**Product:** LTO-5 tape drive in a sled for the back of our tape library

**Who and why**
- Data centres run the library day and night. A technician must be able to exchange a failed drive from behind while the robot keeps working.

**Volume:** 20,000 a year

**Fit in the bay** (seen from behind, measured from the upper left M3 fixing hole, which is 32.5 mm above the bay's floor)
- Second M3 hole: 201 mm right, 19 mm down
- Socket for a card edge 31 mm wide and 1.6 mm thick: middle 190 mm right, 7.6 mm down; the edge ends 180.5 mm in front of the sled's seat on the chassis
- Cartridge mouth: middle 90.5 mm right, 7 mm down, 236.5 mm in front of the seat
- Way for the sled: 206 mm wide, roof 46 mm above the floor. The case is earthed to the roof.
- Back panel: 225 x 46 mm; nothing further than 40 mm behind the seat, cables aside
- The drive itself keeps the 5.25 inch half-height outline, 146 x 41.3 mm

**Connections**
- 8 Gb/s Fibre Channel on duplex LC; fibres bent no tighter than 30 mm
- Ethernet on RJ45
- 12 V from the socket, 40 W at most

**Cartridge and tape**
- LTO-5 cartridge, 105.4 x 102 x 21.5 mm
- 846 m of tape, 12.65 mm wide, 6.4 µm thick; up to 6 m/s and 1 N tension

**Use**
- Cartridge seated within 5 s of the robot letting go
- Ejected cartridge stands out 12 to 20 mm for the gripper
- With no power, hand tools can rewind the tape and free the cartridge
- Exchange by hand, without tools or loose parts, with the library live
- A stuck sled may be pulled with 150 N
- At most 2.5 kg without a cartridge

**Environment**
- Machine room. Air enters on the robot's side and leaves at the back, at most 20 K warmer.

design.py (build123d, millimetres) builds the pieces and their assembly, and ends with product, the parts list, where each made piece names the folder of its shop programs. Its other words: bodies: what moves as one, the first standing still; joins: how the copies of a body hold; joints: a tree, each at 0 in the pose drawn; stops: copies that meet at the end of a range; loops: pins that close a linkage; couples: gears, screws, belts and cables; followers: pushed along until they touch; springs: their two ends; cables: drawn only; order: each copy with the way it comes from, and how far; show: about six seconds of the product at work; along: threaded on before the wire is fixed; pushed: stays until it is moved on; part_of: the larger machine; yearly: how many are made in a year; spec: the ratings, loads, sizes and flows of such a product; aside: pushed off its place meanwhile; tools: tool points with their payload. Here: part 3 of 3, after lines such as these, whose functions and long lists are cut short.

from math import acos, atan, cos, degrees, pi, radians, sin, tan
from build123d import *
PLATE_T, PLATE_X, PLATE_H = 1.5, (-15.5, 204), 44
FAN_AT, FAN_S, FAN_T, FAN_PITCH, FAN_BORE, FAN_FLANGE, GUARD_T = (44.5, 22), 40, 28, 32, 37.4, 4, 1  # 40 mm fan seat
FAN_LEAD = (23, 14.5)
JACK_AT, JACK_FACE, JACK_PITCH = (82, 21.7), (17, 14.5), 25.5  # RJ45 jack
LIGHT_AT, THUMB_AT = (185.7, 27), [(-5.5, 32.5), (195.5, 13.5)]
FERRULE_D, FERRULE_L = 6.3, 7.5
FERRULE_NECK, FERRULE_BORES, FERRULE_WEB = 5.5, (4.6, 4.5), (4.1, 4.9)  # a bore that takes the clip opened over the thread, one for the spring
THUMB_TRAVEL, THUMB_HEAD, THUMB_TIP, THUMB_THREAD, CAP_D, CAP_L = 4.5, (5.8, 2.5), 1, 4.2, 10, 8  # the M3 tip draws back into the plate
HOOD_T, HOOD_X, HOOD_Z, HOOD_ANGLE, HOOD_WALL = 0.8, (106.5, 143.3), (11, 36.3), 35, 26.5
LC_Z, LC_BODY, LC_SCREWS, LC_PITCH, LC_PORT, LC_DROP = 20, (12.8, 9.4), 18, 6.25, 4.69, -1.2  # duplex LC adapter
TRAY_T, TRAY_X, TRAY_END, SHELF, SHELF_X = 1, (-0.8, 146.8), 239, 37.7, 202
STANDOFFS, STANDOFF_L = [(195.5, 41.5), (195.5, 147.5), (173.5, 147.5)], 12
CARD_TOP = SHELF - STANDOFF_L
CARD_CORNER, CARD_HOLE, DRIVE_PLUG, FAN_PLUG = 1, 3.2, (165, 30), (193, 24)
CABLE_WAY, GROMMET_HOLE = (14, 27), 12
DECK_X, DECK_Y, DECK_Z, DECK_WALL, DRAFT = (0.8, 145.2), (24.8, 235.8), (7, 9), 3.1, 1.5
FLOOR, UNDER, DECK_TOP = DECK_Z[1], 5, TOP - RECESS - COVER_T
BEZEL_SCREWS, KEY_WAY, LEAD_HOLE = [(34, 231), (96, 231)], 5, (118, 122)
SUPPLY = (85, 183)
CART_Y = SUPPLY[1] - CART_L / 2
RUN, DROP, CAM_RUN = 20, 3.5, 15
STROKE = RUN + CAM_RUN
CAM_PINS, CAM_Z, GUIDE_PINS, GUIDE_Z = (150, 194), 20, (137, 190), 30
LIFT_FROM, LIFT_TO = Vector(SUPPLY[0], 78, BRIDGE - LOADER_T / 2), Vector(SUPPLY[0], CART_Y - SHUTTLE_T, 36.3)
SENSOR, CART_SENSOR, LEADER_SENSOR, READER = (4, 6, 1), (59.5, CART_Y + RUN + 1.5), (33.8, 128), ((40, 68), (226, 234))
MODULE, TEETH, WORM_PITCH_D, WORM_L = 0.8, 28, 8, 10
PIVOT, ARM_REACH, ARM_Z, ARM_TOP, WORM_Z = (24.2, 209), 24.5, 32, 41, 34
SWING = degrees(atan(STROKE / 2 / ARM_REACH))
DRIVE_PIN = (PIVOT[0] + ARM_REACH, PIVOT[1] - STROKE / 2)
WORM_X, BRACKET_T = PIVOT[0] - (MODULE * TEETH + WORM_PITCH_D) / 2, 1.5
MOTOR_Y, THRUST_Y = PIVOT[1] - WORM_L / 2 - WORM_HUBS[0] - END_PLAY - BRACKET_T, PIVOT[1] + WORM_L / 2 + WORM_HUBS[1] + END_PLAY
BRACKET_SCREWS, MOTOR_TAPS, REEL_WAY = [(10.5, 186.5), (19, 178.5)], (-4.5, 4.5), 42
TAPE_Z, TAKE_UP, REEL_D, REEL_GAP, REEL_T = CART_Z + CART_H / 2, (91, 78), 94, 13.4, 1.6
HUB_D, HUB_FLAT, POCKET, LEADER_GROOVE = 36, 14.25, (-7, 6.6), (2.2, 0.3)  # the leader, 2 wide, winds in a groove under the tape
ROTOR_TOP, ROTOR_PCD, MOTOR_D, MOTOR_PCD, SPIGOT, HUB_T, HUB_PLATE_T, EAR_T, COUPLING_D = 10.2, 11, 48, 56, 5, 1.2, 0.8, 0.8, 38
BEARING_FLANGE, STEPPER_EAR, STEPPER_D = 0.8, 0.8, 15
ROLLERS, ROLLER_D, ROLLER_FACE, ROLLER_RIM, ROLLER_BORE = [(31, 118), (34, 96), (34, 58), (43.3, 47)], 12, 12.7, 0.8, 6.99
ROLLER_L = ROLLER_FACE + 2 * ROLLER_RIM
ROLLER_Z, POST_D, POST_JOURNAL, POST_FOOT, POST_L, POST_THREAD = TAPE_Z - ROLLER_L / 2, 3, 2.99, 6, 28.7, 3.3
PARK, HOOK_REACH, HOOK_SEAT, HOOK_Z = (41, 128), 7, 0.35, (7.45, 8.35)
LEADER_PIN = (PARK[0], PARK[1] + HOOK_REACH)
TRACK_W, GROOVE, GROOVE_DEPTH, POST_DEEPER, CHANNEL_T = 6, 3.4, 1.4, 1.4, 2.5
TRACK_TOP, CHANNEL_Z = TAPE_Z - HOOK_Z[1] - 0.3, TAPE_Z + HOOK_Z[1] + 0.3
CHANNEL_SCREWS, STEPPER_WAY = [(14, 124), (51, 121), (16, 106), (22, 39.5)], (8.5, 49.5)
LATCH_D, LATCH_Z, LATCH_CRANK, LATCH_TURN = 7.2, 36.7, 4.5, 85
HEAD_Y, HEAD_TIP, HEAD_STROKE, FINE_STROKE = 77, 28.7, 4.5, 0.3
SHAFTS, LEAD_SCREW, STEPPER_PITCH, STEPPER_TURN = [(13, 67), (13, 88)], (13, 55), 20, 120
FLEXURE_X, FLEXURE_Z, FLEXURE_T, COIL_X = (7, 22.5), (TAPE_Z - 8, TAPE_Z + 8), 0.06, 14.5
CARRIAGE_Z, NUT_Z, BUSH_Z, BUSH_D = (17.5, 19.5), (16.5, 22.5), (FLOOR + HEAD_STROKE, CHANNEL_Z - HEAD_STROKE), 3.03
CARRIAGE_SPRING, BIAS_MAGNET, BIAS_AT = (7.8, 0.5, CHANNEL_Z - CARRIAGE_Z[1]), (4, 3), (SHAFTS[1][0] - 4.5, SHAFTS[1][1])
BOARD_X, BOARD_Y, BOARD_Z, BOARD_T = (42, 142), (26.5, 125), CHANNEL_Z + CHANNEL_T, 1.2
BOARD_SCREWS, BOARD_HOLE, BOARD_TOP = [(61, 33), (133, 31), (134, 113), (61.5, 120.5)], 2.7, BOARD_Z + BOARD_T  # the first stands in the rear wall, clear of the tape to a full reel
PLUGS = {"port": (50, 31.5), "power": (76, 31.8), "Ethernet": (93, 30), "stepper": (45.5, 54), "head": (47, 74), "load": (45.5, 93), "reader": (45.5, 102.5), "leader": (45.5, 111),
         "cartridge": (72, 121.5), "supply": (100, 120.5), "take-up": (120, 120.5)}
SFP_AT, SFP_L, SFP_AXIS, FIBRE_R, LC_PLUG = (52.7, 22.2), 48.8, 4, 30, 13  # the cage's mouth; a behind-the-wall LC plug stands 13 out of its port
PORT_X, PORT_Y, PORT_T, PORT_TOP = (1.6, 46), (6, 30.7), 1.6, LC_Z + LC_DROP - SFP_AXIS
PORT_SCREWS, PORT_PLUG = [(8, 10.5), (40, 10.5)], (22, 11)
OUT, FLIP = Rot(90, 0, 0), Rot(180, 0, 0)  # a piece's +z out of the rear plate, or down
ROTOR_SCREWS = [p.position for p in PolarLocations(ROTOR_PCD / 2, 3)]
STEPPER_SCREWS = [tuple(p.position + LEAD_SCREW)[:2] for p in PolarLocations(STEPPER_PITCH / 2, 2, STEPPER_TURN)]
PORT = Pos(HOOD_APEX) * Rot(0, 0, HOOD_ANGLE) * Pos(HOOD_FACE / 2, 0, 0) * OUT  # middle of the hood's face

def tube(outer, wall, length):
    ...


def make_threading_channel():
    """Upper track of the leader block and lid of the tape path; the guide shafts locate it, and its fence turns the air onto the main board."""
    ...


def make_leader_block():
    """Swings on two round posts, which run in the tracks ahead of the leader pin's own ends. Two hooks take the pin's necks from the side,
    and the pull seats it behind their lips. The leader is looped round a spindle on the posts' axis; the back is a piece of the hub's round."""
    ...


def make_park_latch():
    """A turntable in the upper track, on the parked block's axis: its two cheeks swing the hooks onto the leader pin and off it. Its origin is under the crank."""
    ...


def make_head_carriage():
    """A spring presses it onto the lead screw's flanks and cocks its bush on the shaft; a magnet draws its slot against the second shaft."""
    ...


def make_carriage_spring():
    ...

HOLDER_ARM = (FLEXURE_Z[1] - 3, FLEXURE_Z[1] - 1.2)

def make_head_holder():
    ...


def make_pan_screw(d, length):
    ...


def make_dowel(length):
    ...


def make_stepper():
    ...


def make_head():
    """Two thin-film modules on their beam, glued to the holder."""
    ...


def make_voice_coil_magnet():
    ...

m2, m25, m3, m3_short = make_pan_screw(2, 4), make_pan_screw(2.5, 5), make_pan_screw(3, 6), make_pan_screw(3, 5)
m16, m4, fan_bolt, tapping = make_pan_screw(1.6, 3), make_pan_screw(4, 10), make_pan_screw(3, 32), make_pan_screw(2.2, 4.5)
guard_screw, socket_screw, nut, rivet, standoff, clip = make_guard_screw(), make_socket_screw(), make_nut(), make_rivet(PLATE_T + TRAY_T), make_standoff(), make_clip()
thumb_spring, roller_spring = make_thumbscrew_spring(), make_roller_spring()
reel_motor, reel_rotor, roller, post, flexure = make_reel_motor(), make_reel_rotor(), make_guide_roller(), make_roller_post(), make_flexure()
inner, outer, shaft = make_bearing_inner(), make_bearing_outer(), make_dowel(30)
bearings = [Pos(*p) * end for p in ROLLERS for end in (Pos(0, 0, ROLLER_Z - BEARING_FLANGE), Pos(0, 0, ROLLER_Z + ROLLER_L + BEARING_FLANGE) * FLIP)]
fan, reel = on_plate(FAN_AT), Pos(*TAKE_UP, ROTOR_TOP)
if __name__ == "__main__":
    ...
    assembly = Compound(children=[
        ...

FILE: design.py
        *[hub * Pos(p.X, p.Y, HUB_T) * m2 for hub in (Pos(*SUPPLY, ROTOR_TOP), reel * Pos(0, 0, HUB_PLATE_T)) for p in ROTOR_SCREWS],  # Hub screw
        *[Pos(*p, 4) * post for p in ROLLERS],  # Roller post
        *[Pos(*p, FLOOR) * roller_spring for p in ROLLERS],  # Roller spring
        *[Pos(*p, ROLLER_Z) * roller for p in ROLLERS],  # Guide roller
        *[place * inner for place in bearings],  # Bearing inner ring

        *[place * outer for place in bearings],  # Bearing outer ring
        *[Pos(*p, ROLLER_Z + ROLLER_L + BEARING_FLANGE) * nut for p in ROLLERS],  # Height nut
        Pos(0, 0, CHANNEL_Z) * make_threading_channel(),  # Threading channel-1
        *[Pos(*p, CHANNEL_Z + CHANNEL_T) * make_pan_screw(2.5, 6) for p in CHANNEL_SCREWS],  # Channel screw
        Pos(*PARK, TAPE_Z) * make_leader_block(),  # Leader block-1
        Pos(*PARK, LATCH_Z) * make_park_latch(),  # Park latch-1
        *[Pos(*p, 3) * shaft for p in SHAFTS],  # Guide shaft
        Pos(*LEAD_SCREW, FLOOR) * Rot(0, 0, STEPPER_TURN) * make_stepper(),  # Stepper-1
        Pos(*LEAD_SCREW, FLOOR - 5) * make_dowel(24),  # Lead screw-1
        *[Pos(*p, FLOOR + STEPPER_EAR) * m2 for p in STEPPER_SCREWS],  # Stepper screw
        Pos() * make_head_carriage(),  # Head carriage-1
        Pos(*SHAFTS[0], CARRIAGE_Z[1]) * make_carriage_spring(),  # Carriage spring-1
        Pos(*BIAS_AT, CARRIAGE_Z[0] + 1) * Cylinder(BIAS_MAGNET[0] / 2, BIAS_MAGNET[1], align=(Align.CENTER, Align.CENTER, Align.MIN)),  # Bias magnet-1
        Pos() * make_head_holder(),  # Head holder-1
        *[Pos(sum(FLEXURE_X) / 2, HEAD_Y, z) * flexure for z in (FLEXURE_Z[0] - FLEXURE_T, FLEXURE_Z[1])],  # Flexure
        *[Pos(x, HEAD_Y) * end * tapping for x in FLEXURE_X for end in (Pos(0, 0, FLEXURE_Z[0] - FLEXURE_T) * FLIP, Pos(0, 0, FLEXURE_Z[1] + FLEXURE_T))],  # Flexure screw
        Pos(COIL_X, HEAD_Y, CARRIAGE_Z[1]) * make_voice_coil_magnet(),  # Voice coil magnet-1
        Pos(COIL_X, HEAD_Y, HOLDER_ARM[0] - 5.5) * tube(6, 0.8, 5.5),  # Voice coil-1
        Pos(HEAD_TIP, HEAD_Y, TAPE_Z) * make_head(),  # Head-1
    ])


def made(name, material, finish, **more):
    return {name: {"folder": name.lower().replace(" ", "_").replace("-", "_"), "material": material, "finish": finish, **more}}


def bought(what, *names, **more):
    return {name: {"bought": what, **more} for name in names}


def thread(male, d, pitch, places, z0, z1):
    return [{"male": male, "d": d, "pitch": pitch, "from": [*tuple(p)[:2], z0], "to": [*tuple(p)[:2], z1]} for p in places]


def copies(name, last, first=1):
    return [f"{name}-{k}" for k in range(first, last + 1)]


def put(names, way, travel):
    return {"put": [names] if isinstance(names, str) else names, "from": way, "travel": travel}


def group(name, first, *steps):
    return {"group": name, "steps": [{"put": [first] if isinstance(first, str) else first}, *steps]}


def hinge(name, at, axis, **more):
    return {"name": name, "type": "hinge", "on": "frame", "moves": name, "at": list(at), "axis": list(axis), **more}


def slide(name, on, at, axis, span, **more):
    return {"name": name, "type": "slide", "on": on, "moves": name, "at": list(at), "axis": list(axis), "range": list(span), **more}


def cable(d, finish, *points, start="frame", end="frame"):
    """Each point is a place and the cable's direction there."""
    bodies = [start] + ["frame"] * (len(points) - 2) + [end]
    return {"d": d, "finish": finish, "through": [[body, list(at), list(way)] for body, (at, way) in zip(bodies, points)]}


def wrap(at, d, *headings):
    """Points of the leader on a round; d is negative where it passes anticlockwise."""
    return [(Vector(*at, TAPE_Z) + Vector(0.52 * d, 0).rotate(Axis.Z, a), Vector(REAR).rotate(Axis.Z, a)) for a in headings]


def plug(name, way, height=1.5):
    """Where a lead enters its side-entry plug on the main board."""
    return Vector(*PLUGS[name], BOARD_TOP + height) - Vector(way) * 2, way


def fibre(s):
    """From the adapter's inner plug, round one bend of FIBRE_R, to the transceiver's plug."""
    inward, y = -Vector(PORT_WAY), SFP_AT[1] + s * LC_PITCH / 2
    start, heel = [(PORT * Pos(s * LC_PITCH / 2, LC_DROP, -HOOD_T - z)).position for z in (12, 15 + LC_PLUG)]
    spoke = inward.rotate(Axis.Z, -90) * FIBRE_R
    bend = [(heel - spoke + spoke.rotate(Axis.Z, a), inward.rotate(Axis.Z, a)) for a in [k * (90 - HOOD_ANGLE) / 3 for k in range(4)]]
    return cable(0.9, "orange plastic", (start, inward), *bend, *[((SFP_AT[0] + x, y, heel.Z), LEFT) for x in (9 + LC_PLUG, 7)])


UP, DOWN, REAR, FRONT, LEFT, RIGHT = [0, 0, 1], [0, 0, -1], [0, -1, 0], [0, 1, 0], [-1, 0, 0], [1, 0, 0]
PORT_WAY = [sin(radians(HOOD_ANGLE)), -cos(radians(HOOD_ANGLE)), 0]
GALVANISED, GREY, ZINC, WIRE = "galvanised steel DX51D", "galvanised steel", "zinc steel", "cold-heading steel C10C"
SPRING_STRIP, FLEX, PLUG_Z, LEAD_Z = "stainless spring steel 301", "amber plastic", CARD_TOP + 2.8, BOARD_TOP + 1.5
FAN, BEARING = "four-wire axial fan 40 x 40 x 28, 12 V 3 W, 16 CFM 150 Pa", "flanged ball bearing F683ZZ 3 x 7 x 3"
REEL_MOTOR, LOAD_MOTOR = "flat brushless reel motor 48 mm with Hall sensors, 12 V 12 W, 2 ohm, 35 N mm at 1.2 A", "gear motor 12 x 10 with encoder and 3 mm D shaft, 12 V 1 W, 100 rpm, stall 120 N mm"
STEPPER, VOICE_COIL = "stepper motor 15 mm with M3 lead screw, 12 V 1 W", "voice coil actuator 8 mm, 12 V 0.3 W"
LOAD_TURN, CAM_LENGTH = 2 * SWING * TEETH, (CAM_RUN**2 + DROP**2) ** 0.5
LIFT_TURN, FIRST_RUN = HEAD_STROKE / 0.5 * 360, 11.5
THUMBS = ["left thumbscrew", "right thumbscrew"]

product = {
    "name": "Half-height LTO-5 tape drive in a library sled",
    "yearly": 20000,
    "part_of": "tape library",
    "pieces": {  # the cables' plugs and the rounding of the brushed edges are left out
        **made("Tray", GALVANISED, GREY),
        **made("Rear plate", "steel DC01", ZINC),
        **made("Rear cover", GALVANISED, GREY),
        **made("Ground spring", SPRING_STRIP, "stainless steel", flexible=True),
        **made("Fan guard", "steel DC01", ZINC),
        **made("Handle", "aluminium 6063-T6", "aluminium"),
        **made("Port hood", "steel DC01", ZINC),
        **made("Ferrule", WIRE, "nickel"),
        **made("Thumbscrew", "bolt steel 23MnB4", "nickel"),
        **made("Thumbscrew cap", "ABS", "#4562ad plastic"),
        **made("Thumbscrew spring", "stainless steel 304", "stainless steel"),
        **made("Light pipe", "PC", "clear"),
        **made("Interface board", "FR4", "green"),
        **made("Board shield", GALVANISED, GREY),
        **made("Deck", "aluminium A380", "aluminium"),
        **made("Top cover", GALVANISED, GREY),
        **made("Bottom cover", GALVANISED, GREY),
        **made("Bezel", "ABS V0", "black plastic"),
        **made("Main board", "FR4", "green"),
        **made("Port board", "FR4", "green"),
        **made("Heat sink", "aluminium 6063-T6", "black anodised aluminium"),
        **made("Loader frame", GALVANISED, GREY),
        **made("Conveyor", GALVANISED, GREY),
        **made("Shuttle", GALVANISED, GREY),
        **made("Hold-down spring", SPRING_STRIP, "stainless steel", flexible=True),
        **made("Lift spring", "spring steel", "steel"),
        **made("Cam pin", WIRE, "nickel", set=True),
        **made("Conveyor pin", WIRE, "nickel", set=True),
        **made("Locating pin", "stainless steel 304", "stainless steel"),
        **made("Pivot pin", "stainless steel 304", "stainless steel"),
        **made("Sector arm", "acetal (POM)", "white plastic"),
        **made("Worm", "brass C360", "brass"),
        **made("Motor bracket", GALVANISED, GREY),
        **made("Coupling", "PBT-GF30", "black plastic"),
        **made("Take-up reel", "PC", "grey plastic"),
        **made("Reel flange", "PC", "grey plastic"),
        **made("Hub plate", GALVANISED, GREY),
        **made("Guide roller", "aluminium 6061-T6", "aluminium"),
        **made("Roller post", "stainless steel 304", "stainless steel", threads=thread(True, 2.5, 0.45, [(0, 0)], POST_L, POST_L - POST_THREAD + 0.45)),
        **made("Roller spring", "stainless steel 304", "stainless steel"),
        **made("Threading channel", "acetal (POM)", "black plastic"),
        **made("Leader block", "acetal (POM)", "white plastic"),
        **made("Park latch", "PBT-GF30", "black plastic"),
        **made("Head carriage", "PBT-GF30", "black plastic"),
        **made("Carriage spring", "stainless steel 304", "stainless steel"),
        **made("Head holder", "PBT-GF30", "black plastic"),
        **made("Flexure", SPRING_STRIP, "stainless steel", flexible=True),
        **bought("ISO7045 M3x6", "Jack screw", "Bracket screw", "Shield screw", "Drive screw"),
        **bought("ISO7045 M3x4", "Rear cover screw"),
        **bought("ISO7045 M3x5", "Loader screw"),
        **bought("ISO7045 M3x32", "Fan screw"),
        **bought("ISO7045 M4x10", "Handle screw"),
        **bought("ISO7045 M2.5x5", "Top cover screw", "Board screw", "Port board screw"),
        **bought("ISO7045 M2.5x4", "Reel motor screw"),
        **bought("ISO7045 M2.5x6", "Channel screw"),
        **bought("ISO7045 M2x4", "Bottom cover screw", "Bezel screw", "Hub screw", "Stepper screw"),
        **bought("ISO7045 M1.6x3", "Load motor screw"),
        **bought("ISO4762 M2x4", "Adapter screw", finish="stainless steel"),
        **bought("TAPPING 2.2x4.5", "Flexure screw"),
        **bought("ISO4032 M2.5", "Height nut"),
        **bought("slit push-on retaining washer 3.8 x 2.3 x 0.6", "Clip", finish="white plastic", material="PA6", flexible=True),
        **bought("MAGNET 4x3", "Bias magnet"),
        **bought("ISO2338 3x30", "Guide shaft"),
        **bought("countersunk thread-forming fan screw 3.6 x 9", "Guard screw", finish=ZINC, material="steel", threads=thread(True, 3.6, -1.3, [(0, 0)], -GUARD_T, -9)),
        **bought("blind rivet 3 x 6, countersunk, steel, grip 1.5 to 3.5", "Rivet", "Hood rivet", finish=ZINC, material="steel", set=True),
        **bought("blind rivet 2.4 x 6, domed head, steel, grip 1.5 to 3.5", "Small rivet", finish=ZINC, material="steel", set=True),
        **bought("self-clinching standoff M3 x 12, blind, stainless, heavy wall", "Standoff", finish="stainless steel", material="stainless steel", threads=thread(False, 3, 0.5, [(0, 0)], STANDOFF_L, STANDOFF_L - 8)),
        **bought(FAN, "Fan frame", "Fan rotor", finish="black plastic", material="PBT-GF30", grams=22),
        **bought("shielded RJ45 panel jack with integrated 1500 V magnetics, lead, and indicators with series resistors", "Ethernet jack", finish="nickel", inside="black plastic", material="plastic", grams=8, threads=thread(False, 3, 0.5, [(s * JACK_PITCH / 2, 0) for s in (-1, 1)], 0, -5)),
        **bought("rubber grommet for a 12 mm hole, 12 x 8, 1 mm panel", "Tray grommet", finish="black rubber", material="rubber", grams=0.9, flexible=True),
        **bought("rubber grommet for a 12 mm hole, 12 x 8, 2 mm panel", "Deck grommet", finish="black rubber", material="rubber", grams=0.95, flexible=True),
        **bought("slit rubber cable bush for a 3 mm hole, bore 2", "Lead bush", finish="black rubber", material="rubber EPDM"),
        **bought("RJ45 dust cap with strap and eyelet", "Dust cap", finish="#2b2b2b plastic", material="TPE", grams=1.1),
        **bought("duplex LC adapter, flanged, metal shell", "LC adapter", finish="nickel", material="zinc", grams=8, threads=thread(False, 2, 0.4, [(s * LC_SCREWS / 2, 0) for s in (-1, 1)], 0, -3)),
        **bought("SFP+ transceiver 8 Gb/s Fibre Channel 850 nm in its cage, 3.3 V 0.8 W", "Transceiver", finish="nickel", material="zinc", grams=25),
        **bought("tape controller chip BGA-256 17 x 17, 3.3 V 5 W", "Controller chip", finish="black plastic", material="plastic", grams=1),
        **bought(REEL_MOTOR, "Reel motor", finish=ZINC, material="steel", grams=62),
        **bought(REEL_MOTOR, "Reel motor rotor", finish="steel", material="steel", grams=12, threads=thread(False, 2, 0.4, ROTOR_SCREWS, ROTOR_TOP - UNDER, 1.6)),
        **bought(LOAD_MOTOR, "Load motor", finish=ZINC, material="steel", grams=11.3, threads=thread(False, 1.6, 0.35, [(x, 0) for x in MOTOR_TAPS], 0, -1.5)),
        **bought(LOAD_MOTOR, "Load motor shaft", finish="steel", material="steel", grams=0.7),
        **bought(STEPPER, "Stepper", finish=ZINC, material="steel", grams=7),
        **bought(STEPPER, "Lead screw", finish="stainless steel", material="stainless steel", grams=1.3, threads=thread(True, 3, 0.5, [(0, 0)], 6, 24)),
        **bought(VOICE_COIL, "Voice coil magnet", finish="nickel", material="steel", grams=1.7),
        **bought(VOICE_COIL, "Voice coil", finish="copper", material="copper", grams=0.4),
        **bought("LTO-5 thin-film tape head, 16 channels", "Head", finish="black ceramic", material="ceramic", grams=1.7),
        **bought("neodymium ring magnet 28 x 18 x 1.5, pull 6 N on the reel's plate", "Coupling magnet", finish="nickel", material="neodymium", grams=4),
        **bought(BEARING, "Bearing inner ring", "Bearing outer ring", finish="steel", material="bearing steel"),
        **bought("LTO-5 data cartridge", "Cartridge", finish="#7a1f2b plastic", material="PC", grams=200, prop=True),
        **bought("leader pin of the LTO cartridge's tape", "Leader pin", finish="stainless steel", material="stainless steel", grams=0.7),  # comes with the cartridge; it steers the block, and draws it back
        **bought("reflective photosensor on a flex lead, self-adhesive, 3.3 V", "Sensor", finish="black plastic", material="plastic", grams=0.1),
        **bought("13.56 MHz cartridge memory reader with write-protect sensor, on ferrite, self-adhesive, 3.3 V 0.2 W", "Cartridge reader", finish="black plastic", material="plastic", grams=1),
    },
    "bodies": {
        "frame": ["Tray-1"],
        "fan": ["Fan rotor-1"],
        **{name: [f"Thumbscrew-{k}", f"Thumbscrew cap-{k}", f"Clip-{k}"] for k, name in enumerate(THUMBS, 1)},
        "worm": ["Worm-1", "Load motor shaft-1"],
        "arm": ["Sector arm-1"],
        "conveyor": ["Conveyor-1", *copies("Conveyor pin", 5)],
        "shuttle": ["Shuttle-1", *copies("Hold-down spring", 2), *copies("Cam pin", 4), "Cartridge-1"],  # the cartridge's reel turns with the coupling, and it lifts off its pads 0.5 later than the shuttle
        "leader pin": ["Leader pin-1"],
        "coupling": ["Reel motor rotor-1", "Coupling-1", "Coupling magnet-1", *copies("Hub screw", 3)],
        "take-up": ["Reel motor rotor-2", "Take-up reel-1", "Reel flange-1", "Hub plate-1", *copies("Hub screw", 6, 4)],
        **{f"roller {k}": [f"Guide roller-{k}", *copies("Bearing outer ring", 2 * k, 2 * k - 1)] for k in range(1, 5)},
        "leader block": ["Leader block-1"],
        "latch": ["Park latch-1"],
        "lead screw": ["Lead screw-1"],
        "carriage": ["Head carriage-1", "Voice coil magnet-1", "Bias magnet-1", *copies("Flexure", 2), *copies("Flexure screw", 2)],
        "head": ["Head holder-1", "Head-1", "Voice coil-1", *copies("Flexure screw", 4, 3)],
    },

    "joins": [
        *[[a, "Rear plate-1", "press"] for a in copies("Ferrule", 2) + ["Light pipe-1", "Lead bush-1"]],
        *[[a, "Tray-1", "press"] for a in copies("Standoff", 3)],  # clinched
        *[[a, "Deck-1", "press"] for a in copies("Roller post", 4) + copies("Locating pin", 2) + copies("Guide shaft", 2) + ["Pivot pin-1"]],
        *[[a, "Shuttle-1", "stake"] for a in copies("Cam pin", 4)],
        *[[a, "Conveyor-1", "stake"] for a in copies("Conveyor pin", 5)],
        *[[a, "Shuttle-1", "weld"] for a in copies("Hold-down spring", 2)],
        *[[f"Clip-{k}", f"Thumbscrew-{k}", "snap"] for k in (1, 2)],
        *[[f"Thumbscrew cap-{k}", f"Thumbscrew-{k}", "overmould"] for k in (1, 2)],
        *[[f"Bearing outer ring-{k}", f"Guide roller-{(k + 1) // 2}", "press"] for k in range(1, 9)],
        *[[a, "Tray-1", "stake"] for a in copies("Rivet", 5) + copies("Small rivet", 4)],  # these and the hood's are blind rivets, set by their mandrels
        ["Hood rivet-1", "Port hood-1", "stake"],
        ["Small rivet-5", "Rear plate-1", "stake"],  # through the eyelet of the dust cap's strap
        ["Dust cap-1", "Ethernet jack-1", "press"],
        ["Ground spring-1", "Rear cover-1", "weld"],  # one foot only
        ["Tray grommet-1", "Tray-1", "snap"],
        ["Deck grommet-1", "Deck-1", "snap"],
        ["Controller chip-1", "Main board-1", "solder"],
        ["Transceiver-1", "Port board-1", "solder"],  # the cage is soldered and the module plugs into it
        *[[a, "Deck-1", "glue"] for a in copies("Sensor", 2) + ["Cartridge reader-1"]],
        ["Heat sink-1", "Controller chip-1", "glue"],
        *[[f"Height nut-{k}", f"Roller post-{k}", "glue"] for k in range(1, 5)],  # thread lock, once the height is set
        *[[f"Hub screw-{k}", "Reel motor rotor-1", "glue"] for k in range(1, 4)],  # thread lock; the take-up reel's screws go in dry, as it would craze the reel
        ["Coupling magnet-1", "Coupling-1", "glue"],
        ["Reel flange-1", "Take-up reel-1", "weld"],  # ultrasonic
        *[[a, "Head carriage-1", "glue"] for a in ("Voice coil magnet-1", "Bias magnet-1")],
        ["Voice coil-1", "Head holder-1", "glue"],
        ["Head-1", "Head holder-1", "glue"],  # in a jig that sets its azimuth
    ],

    "joints": [
        hinge("fan", (FAN_AT[0], -FAN_T / 2, FAN_AT[1]), REAR),
        *[slide(name, "frame", (x, 0, z), FRONT, (0, THUMB_TRAVEL), type="turn-slide") for name, (x, z) in zip(THUMBS, THUMB_AT)],  # past 0.5 they screw into the library
        hinge("worm", (WORM_X, PIVOT[1], WORM_Z), FRONT, range=[0, LOAD_TURN]),
        hinge("arm", (*PIVOT, ARM_Z), UP, range=[0, 2 * SWING]),
        slide("conveyor", "frame", (SUPPLY[0], SUPPLY[1], GUIDE_Z), FRONT, (0, STROKE)),
        slide("shuttle", "conveyor", (*SUPPLY, CAM_Z), (0, -CAM_RUN / CAM_LENGTH, DROP / CAM_LENGTH), (0, CAM_LENGTH)),
        slide("leader pin", "shuttle", (*LEADER_PIN, TAPE_Z), REAR, (0, FIRST_RUN)),
        hinge("coupling", (*SUPPLY, ROTOR_TOP), UP),
        hinge("take-up", (*TAKE_UP, ROTOR_TOP), UP),
        *[hinge(f"roller {k}", (*p, TAPE_Z), UP) for k, p in enumerate(ROLLERS, 1)],
        hinge("latch", (*PARK, LATCH_Z), UP, range=[0, LATCH_TURN + 2]),
        slide("leader block", "latch", (*PARK, TAPE_Z), REAR, (0, FIRST_RUN)),
        hinge("lead screw", (*LEAD_SCREW, FLOOR), DOWN, range=[-LIFT_TURN, LIFT_TURN]),
        slide("carriage", "frame", (*SHAFTS[0], TAPE_Z), UP, (-HEAD_STROKE, HEAD_STROKE)),
        slide("head", "carriage", (COIL_X, HEAD_Y, TAPE_Z), UP, (-FINE_STROKE, FINE_STROKE), flexes="Flexure-1"),
    ],
    "stops": [
        *[{"joint": "conveyor", "at": at, "between": ["Conveyor pin-1", "Loader frame-1"]} for at in (0, STROKE)],
        *[{"joint": f"{name}.slide", "at": at, "between": pair} for k, name in enumerate(THUMBS, 1) for at, pair in ((0, [f"Clip-{k}", f"Ferrule-{k}"]), (THUMB_TRAVEL, [f"Thumbscrew-{k}", f"Ferrule-{k}"]))],
        {"joint": "carriage", "at": -HEAD_STROKE, "between": ["Head carriage-1", "Deck-1"]},
        {"joint": "carriage", "at": HEAD_STROKE, "between": ["Head carriage-1", "Threading channel-1"]},
    ],
    "loops": [{"between": ["arm", "conveyor"], "type": "slot", "at": [*DRIVE_PIN, ARM_TOP - 1], "axis": UP, "along": [cos(radians(SWING)), -sin(radians(SWING)), 0]}],
    "couples": [
        {"follows": "arm", "drive": "worm", "ratio": 1 / TEETH, "between": ["Sector arm-1", "Worm-1"]},
        {"follows": "carriage", "drive": "lead screw", "ratio": 0.5 / 360, "between": ["Head carriage-1", "Lead screw-1"]},
    ],
    "followers": [
        {"joint": "shuttle", "between": ["Cam pin-1", "Loader frame-1"], "pushed": True},
        {"joint": "latch", "between": ["Park latch-1", "Conveyor-1"], "pushed": True},
        {"joint": "leader pin", "between": ["Leader pin-1", "Leader block-1"], "pushed": True},
    ],
    "springs": [
        *[{"copy": f"Thumbscrew spring-{k}", "from": ["frame", [x, -FERRULE_WEB[1], z]], "to": [name, [x, -FERRULE_L - THUMB_TRAVEL, z]]} for k, (name, (x, z)) in enumerate(zip(THUMBS, THUMB_AT), 1)],
        {"copy": "Lift spring-1", "from": ["conveyor", list(LIFT_FROM)], "to": ["shuttle", list(LIFT_TO)]},
        {"copy": "Carriage spring-1", "from": ["carriage", [*SHAFTS[0], CARRIAGE_Z[1]]], "to": ["frame", [*SHAFTS[0], CHANNEL_Z]]},
    ],
    "cables": [
        # Supply and control to the drive, and the fan's lead
        cable(4, "black plastic", ((DRIVE_PLUG[0], DRIVE_PLUG[1] - 3, PLUG_Z), REAR), ((158, CABLE_WAY[0] + 1, PLUG_Z), LEFT), ((TRAY_X[1], CABLE_WAY[0] + 1, CABLE_WAY[1] + 1), LEFT), ((125, 10, 33), LEFT),
              ((90, 10, 37), LEFT), plug("power", FRONT, 2.8)),
        cable(1.6, "red plastic", ((FAN_AT[0] - FAN_S / 2, 6 - FAN_T, FAN_AT[1] - 3), (-0.5, 1, -0.3)), *[((FAN_LEAD[0], y, FAN_LEAD[1]), FRONT) for y in (-12, PLATE_T)], ((25, 5, 9), (0.5, 0, -1)), ((36, 5, 2.6), RIGHT),
              ((65, 15, 3), RIGHT), ((125, 20, 8), RIGHT), ((TRAY_X[1], CABLE_WAY[0] - 3, CABLE_WAY[1]), RIGHT), ((160, 11, 30), RIGHT), ((185, 13, 31), RIGHT), ((FAN_PLUG[0], FAN_PLUG[1] - 3, PLUG_Z), FRONT)),
        # The two fibres, the port board's flex, and Ethernet
        *map(fibre, (-1, 1)),
        cable(1.2, FLEX, ((*PORT_PLUG, PORT_TOP + 4), UP), ((30, 13, 31), (1, 0.3, 0.6)), ((PLUGS["port"][0], 22, LEAD_Z), FRONT), plug("port", FRONT, 1)),
        cable(2.5, "grey plastic", ((JACK_AT[0] + JACK_FACE[0] / 2, 12, JACK_AT[1] + 3), RIGHT), ((96, 17, 31), (0, 0.6, 1)), plug("Ethernet", FRONT)),
        # Reel motors, load motor with its encoder, and stepper
        *[cable(1.2, FLEX, ((x + 9, y + way[1] * 22.3, 2.35), way), ((LEAD_HOLE[0] + s, LEAD_HOLE[1] - 6 * way[1], 2.35), way),
                *[((LEAD_HOLE[0] + s, LEAD_HOLE[1], z), UP) for z in (DECK_Z[0], FLOOR + 2)], ((PLUGS[name][0], BOARD_Y[1] + 3.5, BOARD_Z - 2), UP), plug(name, REAR, 1))
          for name, (x, y), way, s in (("supply", SUPPLY, REAR, -1.5), ("take-up", TAKE_UP, FRONT, 1.5))],
        cable(2, "grey plastic", ((WORM_X + 5, MOTOR_Y - 26.5, WORM_Z), RIGHT), *[((20, y, LEAD_Z), REAR) for y in (158, 112)], ((34, PLUGS["load"][1], LEAD_Z), RIGHT), plug("load", RIGHT)),
        cable(1.2, FLEX, *[((*STEPPER_WAY, z), UP) for z in (FLOOR + STEPPER_EAR, BOARD_Z)], ((20, PLUGS["stepper"][1], LEAD_Z), RIGHT), plug("stepper", RIGHT)),
        # Cartridge and leader sensors, and the reader
        cable(0.6, FLEX, *[((CART_SENSOR[0], y, FLOOR + 0.4), REAR) for y in (CART_SENSOR[1] - 3, CART_Y)], *[((x, BOARD_Y[1] + 3.5, z), UP) for x, z in ((62, 15), (PLUGS["cartridge"][0], 32))], plug("cartridge", REAR)),
        cable(0.6, FLEX, ((LEADER_SENSOR[0] - 2, LEADER_SENSOR[1], FLOOR + 0.5), LEFT), *[((25, 133, z), UP) for z in (15, BOARD_Z)], ((27, 122, LEAD_Z), REAR), plug("leader", RIGHT)),
        cable(1, FLEX, ((READER[0][0], 232, FLOOR + 1), LEFT), ((27, 232, FLOOR + 2), LEFT), *[((17.5, y, 18), REAR) for y in (218, 202)], ((24, 195, 22), REAR), ((23, 150, 26), REAR), ((23, 128, LEAD_Z), REAR),
              ((36, PLUGS["reader"][1], LEAD_Z), RIGHT), plug("reader", RIGHT)),
        # Head and voice coil; the head's flex lies in a bow that gives it the carriage's stroke
        cable(1, FLEX, ((HEAD_TIP - 2, HEAD_Y, TAPE_Z + 11), UP), ((33, HEAD_Y + 7, 40), RIGHT), ((39, HEAD_Y + 1, 39), (0.4, -1, -0.4)), plug("head", RIGHT, 1), start="head"),
        *[cable(0.5, FLEX, ((COIL_X, HEAD_Y + 3 * s, HOLDER_ARM[0] - 0.5), (0, s, 0)), ((17, HEAD_Y + 3.8 * s, BOARD_Z), UP), ((26, HEAD_Y + 6 * s, 38.5), RIGHT),
                ((BOARD_X[0] + 3, HEAD_Y + 6 * s, BOARD_TOP + 1), RIGHT), start="head") for s in (-1, 1)],
        # The leader, from its block past the rollers to the hub's groove, where it is welded; a narrow strip of film
        cable(0.4, "clear", ((PARK[0], PARK[1] - 0.7, TAPE_Z), REAR), *wrap(ROLLERS[0], ROLLER_D, -25), *wrap(ROLLERS[1], -ROLLER_D, -25, 0), ((HEAD_TIP + 0.3, HEAD_Y, TAPE_Z), REAR),
              *wrap(ROLLERS[2], -ROLLER_D, 0, 40), *wrap(ROLLERS[3], -ROLLER_D, 40, 75, 111), *wrap(TAKE_UP, 1.6 - HUB_D, 111), start="leader block", end="take-up"),
    ],
    "order": [
        group("shuttle", "Shuttle-1", put(copies("Hold-down spring", 2), DOWN, 5)),
        group("loader", "Conveyor-1", put("Conveyor pin-5", UP, 6), put("Loader frame-1", DOWN, 35), put(copies("Conveyor pin", 2), LEFT, 8), put(copies("Conveyor pin", 4, 3), RIGHT, 8),
              put("@shuttle", FRONT, 100), put(copies("Cam pin", 2), LEFT, 8), put(copies("Cam pin", 4, 3), RIGHT, 8), put("Lift spring-1", UP, 10),
              {"put": ["Cartridge-1"], "path": [[0, 0, 0.35], [0, 110, 0]]}),
        group("load drive", ["Load motor-1", "Load motor shaft-1"], put("Motor bracket-1", FRONT, 40), put(copies("Load motor screw", 2), FRONT, 15), put("Worm-1", FRONT, 15)),
        group("take-up reel", "Take-up reel-1", put("Reel flange-1", UP, 5)),
        group("holder", "Head holder-1", put("Head-1", RIGHT, 10), put("Voice coil-1", DOWN, 20)),
        group("actuator", "Head carriage-1", put(["Voice coil magnet-1", "Bias magnet-1"], UP, 15), put("@holder", UP, 25), put("Flexure-1", DOWN, 10), put("Flexure-2", UP, 10),
              put(["Flexure screw-1", "Flexure screw-3"], DOWN, 10), put(["Flexure screw-2", "Flexure screw-4"], UP, 10)),
        *[group(f"roller {k}", f"Guide roller-{k}", *[put([f"Bearing inner ring-{n}", f"Bearing outer ring-{n}"], way, 6) for n, way in ((2 * k - 1, DOWN), (2 * k, UP))]) for k in range(1, 5)],
        group("main board", "Main board-1", put("Controller chip-1", UP, 5), put("Heat sink-1", UP, 5)),
        group("port board", "Port board-1", put("Transceiver-1", UP, 5)),  # the module goes into its cage after soldering
        group("block", "Leader block-1", put("Leader pin-1", RIGHT, 5)),
        group("drive", "Deck-1",
              put(copies("Roller post", 4) + copies("Locating pin", 2) + copies("Guide shaft", 2), UP, 40), put(["Deck grommet-1", "Cartridge reader-1", *copies("Sensor", 2)], UP, 10),
              *[put([f"Reel motor-{k}", f"Reel motor rotor-{k}"], DOWN, 15) for k in (1, 2)], put(copies("Reel motor screw", 6), DOWN, 10),
              put("Coupling-1", UP, 35), put("Coupling magnet-1", UP, 35), put("@take-up reel", UP, 35), put("Hub plate-1", UP, 35), put(copies("Hub screw", 6), UP, 35),
              put(copies("Roller spring", 4), UP, 35), *[put(f"@roller {k}", UP, 30) for k in range(1, 5)], put(copies("Height nut", 4), UP, 15),
              put(["Stepper-1", "Lead screw-1"], UP, 40), put(copies("Stepper screw", 2), UP, 35), put("@actuator", UP, 35),
              put("Carriage spring-1", UP, 20), put("@block", UP, 30), put("Threading channel-1", UP, 15), put(copies("Channel screw", 4), UP, 15), put("Park latch-1", UP, 15),
              put("@port board", UP, 30), put(copies("Port board screw", 2), UP, 15), put("@main board", UP, 15), put(copies("Board screw", 4), UP, 15),
              put("@loader", UP, 35) | {"aside": dict.fromkeys(("Leader block-1", "Leader pin-1"), [0, -6.5, 0])},
              put("@load drive", UP, 35), put(copies("Loader screw", 4) + copies("Bracket screw", 2), DOWN, 10), put("Sector arm-1", UP, 12), put("Pivot pin-1", UP, 20),
              put("Bezel-1", FRONT, 15), put(copies("Bezel screw", 2), DOWN, 10),
              put("Bottom cover-1", DOWN, 45), put(copies("Bottom cover screw", 4), DOWN, 10), put("Top cover-1", UP, 10), put(copies("Top cover screw", 4), UP, 10)),
        *[group(name, f"Thumbscrew-{k}", put(f"Thumbscrew cap-{k}", REAR, 12)) for k, name in enumerate(THUMBS, 1)],  # the cap is moulded on
        group("rear cover", "Rear cover-1", {"put": ["Ground spring-1"], "path": [[0, 0, -0.1], [0, -3, 0], [0, 0, 6]]}),
        {"put": ["Rear plate-1"]},
        put(copies("Ferrule", 2) + ["Light pipe-1"], REAR, 10), put("Lead bush-1", FRONT, 10),
        put("Port hood-1", FRONT, 40), put("Hood rivet-1", REAR, 10), put("LC adapter-1", [-v for v in PORT_WAY], 50), put(copies("Adapter screw", 2), PORT_WAY, 10),
        put("Tray-1", FRONT, 30), put(copies("Rivet", 5) + copies("Small rivet", 4), REAR, 10), put(copies("Standoff", 3), UP, 20),
        put("Handle-1", REAR, 10), put(copies("Handle screw", 2), FRONT, 15),
        put("Ethernet jack-1", FRONT, 10), put(copies("Jack screw", 2), REAR, 10), put("Dust cap-1", REAR, 10), put("Small rivet-5", REAR, 10),
        group("fan", ["Fan frame-1", "Fan rotor-1"], put("Fan guard-1", REAR, 30), put(copies("Guard screw", 2), REAR, 12)), put("@fan", REAR, 10), put(copies("Fan screw", 2), REAR, 40),
        put("Tray grommet-1", RIGHT, 10), put("Interface board-1", DOWN, 25), put("Board shield-1", DOWN, 25), put(copies("Shield screw", 3), DOWN, 10),
        put(copies("Thumbscrew spring", 2), REAR, 15), *[put("@" + name, REAR, 25) for name in THUMBS], put(copies("Clip", 2), FRONT, 10),
        put("@drive", UP, 45), put(copies("Drive screw", 4), DOWN, 10),
        put("@rear cover", UP, 30), put("Rear cover screw-1", UP, 10), put(copies("Rear cover screw", 3, 2), REAR, 10),
    ],
    "show": [
        {"move": {f"{name}.slide": THUMB_TRAVEL for name in THUMBS} | {f"{name}.turn": 720 for name in THUMBS}, "seconds": 1},
        {"light": True, "move": {"fan": 1080, "worm": LOAD_TURN}, "seconds": 1.5},
        {"move": {"fan": 2160, "worm": 0}, "seconds": 1.5},
        {"move": {"fan": 3600, "coupling": 1440, "take-up": 1440, "leader block": FIRST_RUN - 1, "lead screw": LIFT_TURN, **{f"roller {k}": 3600 for k in range(1, 5)}}, "seconds": 2, "steady": True},
    ],
    "spec": {
        "mates": [["LC adapter-1", "LC adapter"], ["Ethernet jack-1", "RJ45 jack"], ["Rear plate-1", "fan 40 seat"]],
        "swap": {"pull": REAR, "grip": "Handle-1", "release": THUMBS[0], "tools": False, "undo": copies("Thumbscrew", 2)},  # both thumbscrews free it
        "air": {"in": FRONT, "watts": 32, "rise": 15},
        "work": [{"drive": "worm", "by": "motor", "out": "conveyor", "travel": STROKE, "newtons": 14, "rated": 60}],  # half the stall torque, for the few seconds of a stroke
        "loads": [{"on": "Handle-1", "newtons": 150, "way": REAR}],
        "volts": 12,
        "watts": 35,
        "grams": 2100,  # without a cartridge
    },
}
